We need a rotor for our spin rinse dryers, the part that carries one cassette of 25 wafers (125 mm across, 18 g each) while the machine rinses, spins and dries. Plan on 200 a year. The operator slides the cassette in by hand, H-bar end first. The spindle points 10° above level, with the loading end up. We rinse at 500 rpm and dry at up to 2,000 rpm, in deionised water and nitrogen at 20 to 60 °C. Loads run from one wafer to 25.

The rotor bolts to a flat drive plate, up to 220 mm across, with a 32 mm centring boss and four M6 bolts on a 190 mm circle. It has to swing inside 270 mm, be no longer than 200 mm overall and weigh under 3 kg empty. The PFA cassette is 142 long, 152 wide over its top flanges, 146 high and 136 across its upper walls. Its lower walls lean in 11° to feet 111 mm across. The wafer centres sit 82.2 mm above the feet and the H-bar 80 mm. It weighs 0.6 kg, with its centre of mass 73 mm above the feet.

The cassette must slide freely, even at 60 °C, but not rattle more than 1.5 mm up and down or sideways. Wafers have to sit firmly in their pockets at drying speed and never come more than 3 mm out of them. No metal may touch a wafer, and whatever does touch them must be renewable in our workshop. Nothing may shed particles or hold water. With half a load in, I want less than 200 g·mm of unbalance. Nothing may yield at full speed.

# The design

**1. What 2,000 rpm does to everything**

At 2,000 rpm the speed is 209 rad/s, so each kilogram 100 mm off the axis pulls 0.1 × 209² = 4,370 N. The rotor's own metal is the main load. Weight far from the axis must earn its place, and the free end needs a tie against spreading.

**2. An open welded cage**

A dish at the drive end and a ring at the loading end are joined by two guides, two rails and a strut, 159 mm long. The alternative is a perforated drum. At 212 mm across and 2 mm thick it weighs 1.7 kg before perforation, against about 0.9 kg for these uprights. It still needs cassette supports inside, and it catches the water thrown at it.

The cage is bare 316L, welded and electropolished. Bolted joints would leave crevices, and a coating could chip.

**3. A thin dish with a rim**

A flat 6 mm plate, 241 mm across, weighs 2.2 kg. With 1.4 kg of other pieces that breaks the 3 kg limit. A 3 mm sheet with a 10 mm rim turned backward, around the drive plate, weighs about 1.0 kg. The ring uses the same gauge, with a 205 mm opening. Its outer edge flares by 60°, which makes it 8 mm deep instead of 3.

The dish bears on the drive plate only on a land from 170 to 222 mm across, 2.6 mm thick. Inside that it is 2.5 mm thick, so screw heads there stay 0.1 mm clear of the plate.

**4. Wafers 3.5 mm off the axis**

With wafers centred on the axis, the spin gives them no preferred side. I put their centres 3.5 mm toward the cassette's feet:

- At 2,000 rpm each wafer is pressed into its pocket at 0.0035 × 209² = 153 m/s², about 16 g.
- The offset beats gravity above √(9.66 / 0.0035) = 52.5 rad/s, about 500 rpm.
- Going from half a load to a full one shifts the balance by 13 × 18 × 3.5 = 820 g·mm. An offset of 6 mm would make that 1,400.

**5. A pocket that guides without gripping**

- **Guides:** Z-shaped, of 2 mm sheet. The feet run in their corners and the webs follow the 11° walls. Holes across the foot bend drain those corners; windows in the web let spray in.
- **Rails:** 10 × 18 mm bars just above the top flanges. Their bevels meet the flange corner along a line, so no wide film of water is trapped. Play is 0.85 mm.
- **Side rods:** 6 mm bars, 137 mm apart inside, leaving 0.5 mm beside each wall.
- **Stop pins:** two, 5 mm high, under the H-bar. They hold the cassette off the dish. The tilt keeps it there, so there is no latch to wear.

Each rail pulls about 950 N. Taken as a beam resting on its ends, it sees 950 × 159 / 8 = 18.9 N·m. The 10 × 12 mm left under the middle notch has a section modulus of 240 mm³, giving 79 MPa before the notch's own peak. A bar only 10 mm deep, with the same notches, would reach about 340 MPa even with its lower weight.

**6. Fixed rods to catch the wafers**

Below 500 rpm wafers slide toward the open side once a turn. A swinging bar would need a hinge and a latch, both of which rub. Instead two fixed rods stand in the cassette's open side, and the cassette slides in past them.

Each wears a PFA sleeve, 8 mm outside. The gap to the wafers at rest is 1.6 mm. It falls to about 0.6 mm if the cassette rises through all its play and the sleeve sits off centre.

**7. Rods that come out for new sleeves**

The side rods touch no wafers, so they are welded at the foot. The retaining rods must come out. Each has an 8 mm collar pulled onto the dish by an M4 countersunk screw from behind. At 2 kN of preload, the ring of contact (8 mm outside, 5.6 mm inside) carries 78 MPa. It stays closed up to 2,000 × 38.2 / 25.6 = 3.0 N·m; I estimate 1.4 N·m in service.

All four rod heads enter blind slots in blocks behind the ring. The spin presses them against the slot's end and roof. Set screws take up the side play and a small side load.

**8. Balance with half a load**

The cassette and 12 wafers pull toward the feet by 600 × 12.7 + 12 × 18 × 3.5 = 8,380 g·mm. The empty rotor is therefore left about that much heavy on the rail side. The strut, opposite the rails, supplies most of the correction, and three small welded weights trim each rotor.

**Making 200 a year**

- **Dish and ring:** spun. The dish's inside corner radius is 6 mm, two thicknesses. The ring's blank has the finished opening, which centres it on the mandrel.
- **Guides:** laser cut and bent, with 2 mm inside radii, reliefs where bends meet and a 3 mm hole at each end of the flap's fold.
- **Strut:** laser cut from 6 mm plate.
- **Rails and blocks:** milled from bar; the blocks are tapped while loose.
- **Rods:** cold-drawn bar bent at 18 mm radius, three diameters. The retaining rods' feet are upset, ground and tapped.
- **Stop pins:** turned, with a shoulder that sets their height.
- **Sleeves:** cut from extruded tube.
- **Weights:** sawn bar.
- **Bought:** eight M3 × 4 set screws and two M4 × 8 countersunk screws, all A4 stainless with nylon locking patches.

**Building the cage**

1. Locate the dish by its centre and bolt holes; weld in the stop pins.
2. Clamp guides, rails, strut and side rods to a dummy cassette. Centre the ring on it and weld opposite joints in turn.
3. Trial fit the bare retaining rods. Push each block home on its rod and weld it behind the ring. Weld the side rods' feet from behind and take the retaining rods out again.
4. Stress relieve and straighten, then machine the drive face and bore.
5. Trial fit the sleeved rods and screws. Balance in two planes with a cassette and 12 wafers.
6. Take out the cassette, the retaining rods and all screws, weld on the weights, pickle and electropolish.
7. Refit each retaining rod in its own place, then all the screws. With the cassette and 12 wafers back in, check the balance and spin test; then take them out, wash and bag.

**Check against the brief**

- **Swing 270 mm:** met, 241 mm.
- **Length 200 mm:** met, 177 mm.
- **Mass 3 kg:** met, about 2.4 kg.
- **Drive plate:** met; 32 mm bore and four 7 mm holes on 190 mm.
- **Rattle 1.5 mm:** to be tested; 0.85 mm up and down, 1.0 mm sideways at the side rods, but about 1.5 mm at the top flanges if the cassette leans and lifts one foot. That is the whole limit, so if a real one moves more, the side rods must stand closer.
- **Free at 60 °C:** to be tested. PFA outgrows steel by about 0.0001 per °C, which leaves some 0.2 mm under the rails and almost nothing at the webs. Try a real cassette before building the fixture; if it drags when warm, the webs must be set wider, which adds to the unbalance below.
- **Wafers out by 3 mm at most:** met; they meet the sleeves after 2.0 mm at worst.
- **Firm at drying speed:** met, 16 g at 2,000 rpm. The 500 rpm rinse is right at the threshold, so wafers may still tap the sleeves and shed particles. That stays open until you tell me whether you can rinse a little faster.
- **No metal on wafers, renewable contact:** met; of the whole rotor only the sleeves touch them, and with the rotor off its drive plate three screws free each retaining rod.
- **No particles or held water:** to be tested in the spin and wash trials.
- **Unbalance under 200 g·mm at half load:** missed in some loadings, and to be tested on every rotor. Between cold webs the cassette can settle 0.24 mm off centre, and 816 × 0.24 = 196 g·mm leaves nothing for the balancer's own error. Closer guides would grip at 60 °C, so before release you must choose which gives way, the 200 g·mm or the free fit when warm. The guides are drawn for the free fit. An empty or full cassette leaves about 800 g·mm, or 35 N. Without a cassette it is about 370 N, so the rotor must not be run bare. I release it only for dryers with a vibration switch that cuts the drive, set above the shake of a full cassette; whether yours have one is for you to confirm.
- **No yield at 2,000 rpm:** to be tested. I estimate that a sharp corner on the guide's folded flap would see a local 160 MPa, against a 170 MPa minimum yield. The 170 holds for cold steel; at 60 °C it is about 160, which would leave a spinning cage no margin. So a 3 mm hole rounds the corner at each end of the fold. Neither the stress at these holes nor the peak at the rails' notches is worked out yet. Before release both must be, warm and with some overspeed; until then I claim no margin. There is no room for a faster dryer.
- **Handling:** the ring is slender between its supports, so carry the rotor by its rails.

design.py (build123d, millimetres) builds the pieces and their assembly, and ends with product, the parts list, where each made piece names the folder of its shop programs. Its other words: joins: how the copies of a body hold; order: each copy with the way it comes from, and how far; show: about six seconds of the product at work; stands: false if it is held, hung or bolted down; mounted: what a wall, door or bench holds; spins: how it spins; along: threaded on before the wire is fixed; part_of: the larger machine; yearly: how many are made in a year; spec: the ratings, loads, sizes and flows of such a product.

FILE: design.py
"""Spin rinse dryer rotor: a welded 316L cage for one cassette of 25 wafers of 125 mm.

It is drawn standing on its base dish and spins about z; in the dryer that axis lies 10 degrees above level,
which keeps the cassette on its stop pins. The cassette opens toward -x and has its feet toward +x.
"""
from math import cos, radians, sin, tan

from build123d import *


# Base dish and front ring, spun from one gauge
OUTER_R = 120.5
SPUN_T = 3
SPUN_R = 3 * SPUN_T  # outside radius of rim and lip
FLAT_R = OUTER_R - SPUN_R
DISH_H = 10
CAGE_H = 159  # between dish and ring
RING_Z = DISH_H + CAGE_H
CENTRE_D = 32  # H7, on the boss of the dryer's drive plate
BOLT_CIRCLE, BOLT_D, BOLTS = 190, 7, 4  # the dryer's four-bolt drive face: PCD 190, for 1/4 inch or M6 bolts
FACE_R, FACE_Z = 111, DISH_H - 2.6  # the drive face, a land under the bolts that is milled after welding
RELIEF_R, RELIEF_T = 85, 2.5  # within the land the dish is milled clear of the drive plate
OPENING_R = 102.5  # clears the corners of the guides
LIP_ANGLE = 60
LIP_L = SPUN_R * (1 - sin(radians(LIP_ANGLE))) / cos(radians(LIP_ANGLE))

# Guides, to the middle of the sheet: the cassette's lower walls lie on the webs, its feet on the foot flanges
SHEET_T, BEND_R = 2, 2
MID_R = BEND_R + SHEET_T / 2
WALL_H = CAGE_H - BEND_R - SHEET_T
FLANGE_TIP = Vector(33, 82)
WEB_START = Vector(FLANGE_TIP.X, 67)
WEB_ANGLE, WEB_L = 11, 54.7  # a cassette 152 wide and 146 high has 0.85 of play under the rails, 0.2 at 60 C
WEB_WAY = Vector(1, 0).rotate(Axis.Z, -WEB_ANGLE)
WEB_END = WEB_START + WEB_WAY * WEB_L
WEB_MID = (WEB_START + WEB_END) / 2
FOOT_L = 20
FOOT_WAY = Vector(0, -1)
FOOT_TIP = WEB_END + FOOT_WAY * FOOT_L
WEB = Plane(WEB_START, x_dir=WEB_WAY, z_dir=WEB_WAY.rotate(Axis.Z, -90))
FOOT = Plane(WEB_END, x_dir=FOOT_WAY, z_dir=FOOT_WAY.rotate(Axis.Z, -90))
Z_BEND = 90 - WEB_ANGLE
SETBACK = MID_R * tan(radians(Z_BEND / 2))
WINDOW_D, WINDOW_AT, WINDOW_Z = 25, 19.5, [37 + 35 * i for i in range(4)]
DRAIN_D, DRAIN_Z = 17, [36.5 + 25.4 * i for i in range(5)]
SCALLOP_D, SCALLOP_DEPTH, SCALLOP_Z = 19, 6.5, [49.5 + 33.5 * i for i in range(4)]
FLAP_FROM, FLAP_TO = 3, 49  # along the web; the corners stay open as bend reliefs
FLAP_RELIEF_D = 3  # rounds the corner at each end of the flap's fold
TAB_W = 15
FLAP = (WEB, FLAP_FROM, FLAP_TO, Vector(0, 1))  # its wall, its ends along that wall, the way of its sides
TAB = (FOOT, FOOT_L - TAB_W, FOOT_L, Vector(1, 0))
LAP_R = OPENING_R + 6  # flap and tab lap behind the ring to here

# Rails, above the cassette's top flanges
RAIL_T, RAIL_W = 10, 18
RAIL_X, RAIL_Y, RAIL_ANGLE = -63, 73, 45  # middle of the lands
NOTCH_L, NOTCH_DEPTH, NOTCH_R, NOTCH_PITCH = 13, 6, 1.5, 38
NOTCHES = [CAGE_H / 2 + NOTCH_PITCH * i for i in (-1, 0, 1)]
BEVEL_W, BEVEL_ANGLE = 3, 30
NOSE_VEE, NOSE_ANGLE, NOSE_RUN = 90, 35, 7  # the facets that point each land, so no flange catches
NOSE_DEPTH = NOTCH_DEPTH - NOTCH_R
NOSES = [(CAGE_H, 1)] + [(x - way * NOTCH_L / 2, way) for x in NOTCHES for way in (1, -1)]

# Strut, which offsets the weight of the rails and rods; its ends follow the radii of dish and ring
STRUT_W, STRUT_T, STRUT_R = 10, 6, 111.5

# Rod blocks: the spin presses each rod's head against the end and the roof of its slot
BLOCK_L, BLOCK_W, BLOCK_H = 12, 13, 9
BLOCK_AT = 99  # from the axis to a block's front face
SLOT_W, SLOT_DEPTH = 6.4, 9  # behind the chamfered mouth
LEAD_IN = 0.5  # on the slot's mouth and the rods' ends
SET_D, SET_PITCH, SET_L, SET_AT = 3, 0.5, 4, 3.5

# Rods of cold-drawn bar
ROD_D, ROD_BEND_R = 6, 18
ROD_DROP = 4.5  # from the ring to the axis of a rod's head
ROD_H = CAGE_H - ROD_DROP
SIDE_X, SIDE_Y = -28, 71.5  # 0.5 clear of each wall of a cassette that is 136 across there
SIDE_REACH = BLOCK_AT - SIDE_Y
SIDE_HOLE, GROOVE_D = 6.2, 9  # the side rods stand in the dish and are welded through from a groove behind it
RETAIN_R, RETAIN_ANGLE = 65, 29  # the sleeves clear by 1.6 a 125 mm wafer that lies 3.5 off the axis
RETAIN_REACH = BLOCK_AT - RETAIN_R
COLLAR_D, COLLAR_H = 8, 1.5  # upset foot of a retaining rod, under the end of its sleeve
SCREW_D, SCREW_PITCH, SCREW_L, SCREW_HEAD = 4, 0.7, 8, 8.96  # ISO 10642 M4x8, flush with the relief
SCREW_HOLE, ROD_TAP_L = 5.6, 7  # the wide hole leaves a land under the countersink
SLEEVE_D, SLEEVE_WALL = 8, 0.8  # 0.4 loose on its rod
SLEEVE_GAP = 1  # to the block, where it grows when warm and the spin drains it
# each rod's foot, with x along its head
SIDE_FEET = [Location((SIDE_X, s * SIDE_Y, DISH_H), s * 90) for s in (1, -1)]
RETAIN_FEET = [Rot(Z=180 - s * RETAIN_ANGLE) * Pos(RETAIN_R, 0, DISH_H) for s in (1, -1)]
BEHIND = Pos(Z=-RELIEF_T) * Rot(X=180)  # from a foot to the back of the dish
BLOCKS = [foot * Pos(reach, 0, ROD_H) for feet, reach in ((SIDE_FEET, SIDE_REACH), (RETAIN_FEET, RETAIN_REACH)) for foot in feet]

# Stop pins under the cassette's H-bar end
PIN_D, PIN_H, PIN_CHAMFER = 6, 5, 0.5
PINS = [(5.5, s * 54.5) for s in (1, -1)]
PIN_HOLE = 4
SPIGOT_D, SPIGOT_L = PIN_HOLE - 0.1, 2  # plug welded from behind, and seal welded round the shoulder

# Balance weights: length, radius, degrees from the strut. Each rotor's are cut and placed to leave as little as the
# balancer can show, since a cassette that settles off centre can add 196 g mm.
# These suit 12 wafers in a cassette of 0.6 kg whose mass centre lies 12.7 toward its feet and 80 from its H-bar
WEIGHT_BAR = 6
WEIGHT_STRIP = 1.5  # the ring weight is a strip on edge, which one bead along its face fuses through
DISH_WEIGHT_L, DISH_WEIGHT_R, DISH_WEIGHT_AT = 24, 110, 175
RING_WEIGHT_L, RING_WEIGHT_R, RING_WEIGHT_AT = 18, 108, 141
TRIM_WEIGHT_L, TRIM_WEIGHT_AT = 12, 179


def make_base_dish():
    with BuildPart() as dish:
        with BuildSketch(Plane.XZ) as section:
            Rectangle(OUTER_R, DISH_H, align=Align.MIN)
            fillet(section.vertices().group_by(Axis.X)[-1].sort_by(Axis.Y)[-1], SPUN_R)
            RectangleRounded(2 * (OUTER_R - SPUN_T), 2 * (DISH_H - SPUN_T), SPUN_R - SPUN_T, mode=Mode.SUBTRACT)
            Rectangle(FACE_R, FACE_Z, align=Align.MIN, mode=Mode.SUBTRACT)
            Rectangle(RELIEF_R, DISH_H - RELIEF_T, align=Align.MIN, mode=Mode.SUBTRACT)
        revolve(axis=Axis.Z)
        Hole(CENTRE_D / 2)
        with PolarLocations(BOLT_CIRCLE / 2, BOLTS):
            Hole(BOLT_D / 2)
        with Locations(*PINS):
            Hole(PIN_HOLE / 2)
        for feet, hole, mouth in ((SIDE_FEET, SIDE_HOLE, GROOVE_D), (RETAIN_FEET, SCREW_HOLE, SCREW_HEAD)):
            with Locations(*[foot * BEHIND for foot in feet]):
                CounterSinkHole(hole / 2, mouth / 2, counter_sink_angle=90)
    return dish.part


def make_front_ring():
    with BuildPart() as ring:
        with BuildSketch(Plane.XZ):
            with BuildLine():
                flat = Line((OPENING_R, SPUN_T / 2), (FLAT_R, SPUN_T / 2))
                curve = JernArc(flat @ 1, flat % 1, SPUN_R - SPUN_T / 2, LIP_ANGLE)
                PolarLine(curve @ 1, LIP_L, LIP_ANGLE)
            trace(line_width=SPUN_T)
        revolve(axis=Axis.Z)
    return ring.part


def make_right_guide():
    """Z section, drawn about the spin axis and from the floor."""
    mid_bend = SETBACK - MID_R * radians(Z_BEND / 2)
    with BuildPart() as guide:
        with BuildSketch(Plane.XY.offset(DISH_H)):
            with BuildLine():
                FilletPolyline(FLANGE_TIP, WEB_START, WEB_END, FOOT_TIP, radius=MID_R)
            trace(line_width=SHEET_T)
        extrude(amount=WALL_H)
        # flap and tab fold outward and lie behind the ring
        for wall, start, end, way in (FLAP, TAB):
            top = Plane(wall.from_local_coords((start, DISH_H + WALL_H)), x_dir=wall.x_dir)
            with BuildSketch(top):
                Rectangle(end - start, SHEET_T, align=(Align.MIN, Align.CENTER))
            revolve(axis=Axis(top.origin - wall.z_dir * MID_R, -wall.x_dir), revolution_arc=90)
            a, b = (wall.from_local_coords((s, 0, -MID_R)) for s in (start, end))
            with BuildSketch(Plane.XY.offset(RING_Z)):
                Polygon(a, b, b + way * LAP_R, a + way * LAP_R, align=None)
                Circle(LAP_R, mode=Mode.INTERSECT)
            extrude(amount=-SHEET_T)
        # spray windows, drains across the foot bend, scallops in the outer flange
        with BuildSketch(WEB):
            with Locations(*[(WINDOW_AT, z) for z in WINDOW_Z]):
                Circle(WINDOW_D / 2)
            with Locations(*[(s, DISH_H + WALL_H) for s in (FLAP_FROM, FLAP_TO)]):
                Circle(FLAP_RELIEF_D / 2)
        extrude(amount=SHEET_T, both=True, mode=Mode.SUBTRACT)
        for wall, s in ((WEB, WEB_L - mid_bend), (FOOT, mid_bend)):
            with BuildSketch(wall):
                with Locations(*[(s, z) for z in DRAIN_Z]):
                    Circle(DRAIN_D / 2)
            extrude(amount=SHEET_T, both=True, mode=Mode.SUBTRACT)
        with BuildSketch(Plane.YZ.offset(FLANGE_TIP.X)):
            with Locations(*[(FLANGE_TIP.Y - SCALLOP_DEPTH + SCALLOP_D / 2, z) for z in SCALLOP_Z]):
                Circle(SCALLOP_D / 2)
        extrude(amount=SHEET_T, both=True, mode=Mode.SUBTRACT)
    return guide.part


def make_left_guide():
    return make_right_guide().mirror(Plane.XZ)


def make_rail():
    """Along x from the dish, with the lands in z = 0."""
    half, drop = RAIL_T / 2, BEVEL_W * tan(radians(BEVEL_ANGLE))
    flare = NOTCH_DEPTH * tan(radians(NOSE_VEE / 2))
    with BuildPart() as rail:
        with BuildSketch(Plane.YZ):
            Polygon((0, -RAIL_W), (half, -RAIL_W), (half, -drop), (half - BEVEL_W, 0), (0, 0), align=None)
            mirror(about=Plane.YZ)
        extrude(amount=CAGE_H, dir=(1, 0, 0))
        with BuildSketch(Plane.XZ):
            with Locations(*[(x, 0) for x in NOTCHES]):
                RectangleRounded(NOTCH_L, 2 * NOTCH_DEPTH, NOTCH_R)
        extrude(amount=half, both=True, mode=Mode.SUBTRACT)
        for x, way in NOSES:
            for s in (1, -1):
                along = Vector(1, 0).rotate(Axis.Z, -way * s * NOSE_ANGLE)
                with BuildSketch(Plane((x, s * half, -NOSE_DEPTH), x_dir=along.rotate(Axis.Z, 90), z_dir=along)):
                    Polygon((0, 0), (flare, NOTCH_DEPTH), (-flare, NOTCH_DEPTH), align=None)
                extrude(amount=NOSE_RUN, both=True, mode=Mode.SUBTRACT)
    return rail.part


def make_strut():
    """Flat, with x from the spin axis and y from the middle of the cage."""
    with BuildPart() as strut:
        with BuildSketch():
            with Locations((STRUT_R, 0)):
                Rectangle(STRUT_W, CAGE_H + 2 * SPUN_R)
            with GridLocations(0, CAGE_H + 2 * DISH_H, 1, 2):
                RectangleRounded(2 * OUTER_R, 2 * DISH_H, SPUN_R, mode=Mode.SUBTRACT)
        extrude(amount=STRUT_T / 2, both=True)
    return strut.part


def bar(w, h, length):
    with BuildPart() as piece:
        Box(w, h, length)
    return piece.part


def make_dish_weight():
    return bar(WEIGHT_BAR, WEIGHT_BAR, DISH_WEIGHT_L)


def make_ring_weight():
    return bar(WEIGHT_STRIP, WEIGHT_BAR, RING_WEIGHT_L)


def make_trim_weight():
    return bar(WEIGHT_BAR, WEIGHT_BAR, TRIM_WEIGHT_L)


def make_rod_block():
    """The rod's head enters along x; the slot is open toward the dish and drains."""
    with BuildPart() as block:
        with Locations((0, 0, ROD_DROP)):
            Box(BLOCK_L, BLOCK_W, BLOCK_H, align=(Align.MIN, Align.CENTER, Align.MAX))
        with BuildSketch(Plane.YZ) as slot:
            SlotCenterPoint((0, -BLOCK_H), (0, (ROD_D - SLOT_W) / 2), SLOT_W)
        extrude(amount=SLOT_DEPTH, mode=Mode.SUBTRACT)
        extrude(offset(slot.sketch, LEAD_IN, mode=Mode.PRIVATE), LEAD_IN, taper=45, mode=Mode.SUBTRACT)
        with Locations(Pos(X=SET_AT) * Rot(X=90)):
            Hole(SET_D / 2)
    return block.part


def rod_path(start, reach):
    with BuildLine(Plane.XZ) as path:
        FilletPolyline((0, start), (0, ROD_H), (reach, ROD_H), radius=ROD_BEND_R)
    return path.wire()


def bent_rod(start, reach):
    path = rod_path(start, reach + SLOT_DEPTH)
    with BuildPart() as rod:
        with BuildSketch(Plane.XY.offset(start)):
            Circle(ROD_D / 2)
        sweep(path=path)
        chamfer(rod.faces().filter_by(GeomType.PLANE).edges(), LEAD_IN)
    return rod.part


def make_side_rod():
    return bent_rod(-RELIEF_T, SIDE_REACH)


def make_retaining_rod():
    plain = bent_rod(0, RETAIN_REACH)
    with BuildPart() as rod:
        add(plain)
        Cylinder(COLLAR_D / 2, COLLAR_H, align=(Align.CENTER, Align.CENTER, Align.MIN))
        with Locations(Rot(X=180)):
            CounterSinkHole(SCREW_D / 2, SCREW_D / 2 + LEAD_IN, ROD_TAP_L, counter_sink_angle=90)
    return rod.part


def make_sleeve():
    path = rod_path(COLLAR_H, RETAIN_REACH - SLEEVE_GAP)
    with BuildPart() as sleeve:
        with BuildSketch(Plane.XY.offset(COLLAR_H)):
            Circle(SLEEVE_D / 2)
            Circle(SLEEVE_D / 2 - SLEEVE_WALL, mode=Mode.SUBTRACT)
        sweep(path=path)
    return sleeve.part


def make_stop_pin():
    with BuildPart() as pin:
        Cylinder(PIN_D / 2, PIN_H, align=(Align.CENTER, Align.CENTER, Align.MIN))
        chamfer(pin.edges().sort_by(Axis.Z)[-1], PIN_CHAMFER)
        Cylinder(SPIGOT_D / 2, SPIGOT_L, align=(Align.CENTER, Align.CENTER, Align.MAX))
    return pin.part


def socket_screw(outline, key, depth):
    with BuildPart() as screw:
        with BuildSketch(Plane.XZ):
            Polygon(*outline, align=None)
        revolve(axis=Axis.Z)
        with BuildSketch():
            RegularPolygon(key / 2, 6, major_radius=False)
        extrude(amount=-depth, mode=Mode.SUBTRACT)
    return screw.part


def make_set_screw():
    r, point = SET_D / 2, 0.12 * SET_D
    return socket_screw([(0, 0), (0, -SET_L), (r - point, -SET_L), (r, point - SET_L), (r, 0)], key=1.5, depth=1.5)


def make_foot_screw():
    r, head = SCREW_D / 2, SCREW_HEAD / 2
    return socket_screw([(0, 0), (0, -SCREW_L), (r, -SCREW_L), (r, r - head), (head, 0)], key=2.5, depth=1.8)


if __name__ == "__main__":
    rail, block, pin = make_rail(), make_rod_block(), make_stop_pin()
    side_rod, retaining_rod, sleeve = make_side_rod(), make_retaining_rod(), make_sleeve()
    set_screw, foot_screw = make_set_screw(), make_foot_screw()
    on_dish = Pos(DISH_WEIGHT_R, 0, DISH_H + WEIGHT_BAR / 2) * Rot(X=90)
    on_ring = Pos(RING_WEIGHT_R, 0, RING_Z - WEIGHT_BAR / 2) * Rot(X=90)
    assembly = Compound(children=[
        Location() * make_base_dish(),  # Base dish-1
        Pos(Z=RING_Z) * make_front_ring(),  # Front ring-1
        Location() * make_right_guide(),  # Right guide-1
        Location() * make_left_guide(),  # Left guide-1
        *[Location((RAIL_X, s * RAIL_Y, DISH_H), 180 - s * RAIL_ANGLE) * Rot(Y=-90) * rail for s in (1, -1)],  # Rail
        Pos(Z=DISH_H + CAGE_H / 2) * Rot(X=90) * make_strut(),  # Strut-1
        *[Pos(x, y, DISH_H) * pin for x, y in PINS],  # Stop pin
        *[place * block for place in BLOCKS],  # Rod block
        Rot(Z=DISH_WEIGHT_AT) * on_dish * make_dish_weight(),  # Dish weight-1
        Rot(Z=RING_WEIGHT_AT) * on_ring * make_ring_weight(),  # Ring weight-1
        Rot(Z=TRIM_WEIGHT_AT) * on_ring * make_trim_weight(),  # Trim weight-1
        *[foot * side_rod for foot in SIDE_FEET],  # Side rod
        *[foot * retaining_rod for foot in RETAIN_FEET],  # Retaining rod
        *[foot * sleeve for foot in RETAIN_FEET],  # Sleeve
        *[foot * BEHIND * foot_screw for foot in RETAIN_FEET],  # Foot screw
        *[place * Pos(X=SET_AT) * Rot(X=s * 90) * Pos(Z=ROD_D / 2 + SET_L) * set_screw for place in BLOCKS for s in (1, -1)],  # Set screw
    ])

STEEL = "stainless steel 316L"
POLISHED = {"material": STEEL, "finish": "polished stainless steel"}
STEEL_PIECES = ["Base dish", "Front ring", "Right guide", "Left guide", "Rail", "Strut", "Stop pin", "Rod block",
                "Dish weight", "Ring weight", "Trim weight", "Side rod", "Retaining rod"]
UPRIGHTS = ["Right guide-1", "Left guide-1", "Rail-1", "Rail-2", "Strut-1"]
ROD_BLOCKS = [f"Rod block-{i}" for i in (1, 2, 3, 4)]
SIDE_RODS = ["Side rod-1", "Side rod-2"]
FOOT_SCREWS = ["Foot screw-1", "Foot screw-2"]
WEIGHTS = ["Dish weight-1", "Ring weight-1", "Trim weight-1"]
UP, DOWN = [0, 0, 1], [0, 0, -1]

product = {
    "name": "Spin rinse dryer rotor",
    "part_of": "spin rinse dryer",
    "yearly": 200,
    "pieces": {
        **{name: {"folder": name.lower().replace(" ", "_"), **POLISHED} for name in STEEL_PIECES},
        "Sleeve": {"folder": "sleeve", "material": "PFA", "finish": "#dfe6ee plastic"},
        "Foot screw": {"bought": f"ISO10642 M{SCREW_D}x{SCREW_L}", "material": "stainless steel 316", "finish": "stainless steel"},
        "Set screw": {"bought": f"ISO4026 M{SET_D}x{SET_L}", "material": "stainless steel 316", "finish": "stainless steel"},
    },
    # TIG welds all round, under argon, with 316L filler; their beads are not drawn
    "joins": [[copy, "Base dish-1", "weld"] for copy in UPRIGHTS + SIDE_RODS + ["Stop pin-1", "Stop pin-2", "Dish weight-1"]]
    + [[copy, "Front ring-1", "weld"] for copy in UPRIGHTS + ROD_BLOCKS + ["Ring weight-1", "Trim weight-1"]],
    "order": [
        # the welding fixture holds the dish by its centre and bolt holes. Guides, rails, strut and side rods are clamped
        # to its dummy cassette, whose spigot centres the ring by its opening; opposite joints are welded in turn
        {"put": ["Base dish-1"]},
        {"put": ["Stop pin-1", "Stop pin-2"], "from": UP, "travel": 20},
        {"put": UPRIGHTS, "from": UP, "travel": 30},
        {"put": SIDE_RODS, "from": UP, "travel": 30},
        {"put": ["Front ring-1"], "from": UP, "travel": 30},
        # each block is pushed home on its side rod or trial fitted retaining rod, and welded with copper screws in its threads
        *[{"put": [copy], "from": list(place.x_axis.direction), "travel": 30} for copy, place in zip(ROD_BLOCKS, BLOCKS)],
        # the side rods are lifted against their slots' roofs and their feet welded; then drive face and bore are cut.
        # The rotor is balanced complete: sleeved rods and all screws trial fitted, cassette and 12 wafers in.
        # These come out again, the weights are welded where the balancer put them, and the cage is pickled and polished
        {"put": WEIGHTS, "from": [-1, 0, 0], "travel": 60},
        *[{"group": f"sleeved rod {i}", "steps": [{"put": [f"Retaining rod-{i}"]}, {"put": [f"Sleeve-{i}"], "along": f"Retaining rod-{i}"}]}
          for i in (1, 2)],
        # each sleeved rod goes back to its own place: down through the ring, then outward to the end of its slot
        *[{"put": [f"@sleeved rod {i}"], "path": [list(foot.x_axis.direction * -2 * SLOT_DEPTH), [0, 0, RING_Z]]}
          for i, foot in enumerate(RETAIN_FEET, 1)],
        # 1.6 N m above the patch's running torque gives 2 kN, which keeps a collar shut up to 3 N m of bending
        {"put": FOOT_SCREWS, "from": DOWN, "travel": 20},
        # the set screws, 0.2 N m above their running torque, take up the heads' side play; last, the balance is checked
        *[{"put": [f"Set screw-{2 * i + j}"],
           "path": [list(place.y_axis.direction * s * 2 * SET_L), [0, 0, -BLOCK_H], list(place.x_axis.direction * 30)]}
          for i, place in enumerate(BLOCKS) for j, s in ((1, -1), (2, 1))],
    ],
    "stands": False,
    "mounted": ["Base dish-1"],
    "spins": {"axis": UP, "at": [0, 0, 0]},
    "show": [{"move": {"spin": 360}, "seconds": 3}, {"move": {"spin": 1800}, "seconds": 3}],
    "spec": {
        "size": [2 * OUTER_R, 2 * OUTER_R, 177],
        "grams": 2400,
        "wafer": 125,
        "rpm": 2000,
        "range_c": [20, 60],
        "meets": ["deionised water", "N2"],
        "wetted": ["Base dish-1", "Front ring-1", *UPRIGHTS, *ROD_BLOCKS, *WEIGHTS, *FOOT_SCREWS, *[f"Set screw-{i + 1}" for i in range(8)],
                   *[f"{name}-{i}" for name in ("Stop pin", "Side rod", "Retaining rod", "Sleeve") for i in (1, 2)]],
        # the cassette's pocket is both guides, the rails, the side rods and the pins, named by one guide
        "mates": [["Base dish-1", f"PCD {BOLT_CIRCLE}"], ["Right guide-1", "cassette 125"]],
        # centrifugal forces at 2000 rpm; the guides also carry the full cassette.
        # They are spread along each piece and act all at once, given as single point loads
        "loads": [{"on": copy, "newtons": newtons, "way": [x, y, 0], "at": [x, y, DISH_H + CAGE_H / 2]} for copy, newtons, x, y in [
            ("Rail-1", 950, RAIL_X, RAIL_Y), ("Rail-2", 950, RAIL_X, -RAIL_Y), ("Strut-1", 375, STRUT_R, 0),
            ("Right guide-1", 880, WEB_MID.X, WEB_MID.Y), ("Left guide-1", 880, WEB_MID.X, -WEB_MID.Y),
            ("Side rod-1", 150, SIDE_X, SIDE_Y), ("Side rod-2", 150, SIDE_X, -SIDE_Y),
            *[(f"Retaining rod-{i}", 160, foot.position.X, foot.position.Y) for i, foot in enumerate(RETAIN_FEET, 1)]]],
    },
}
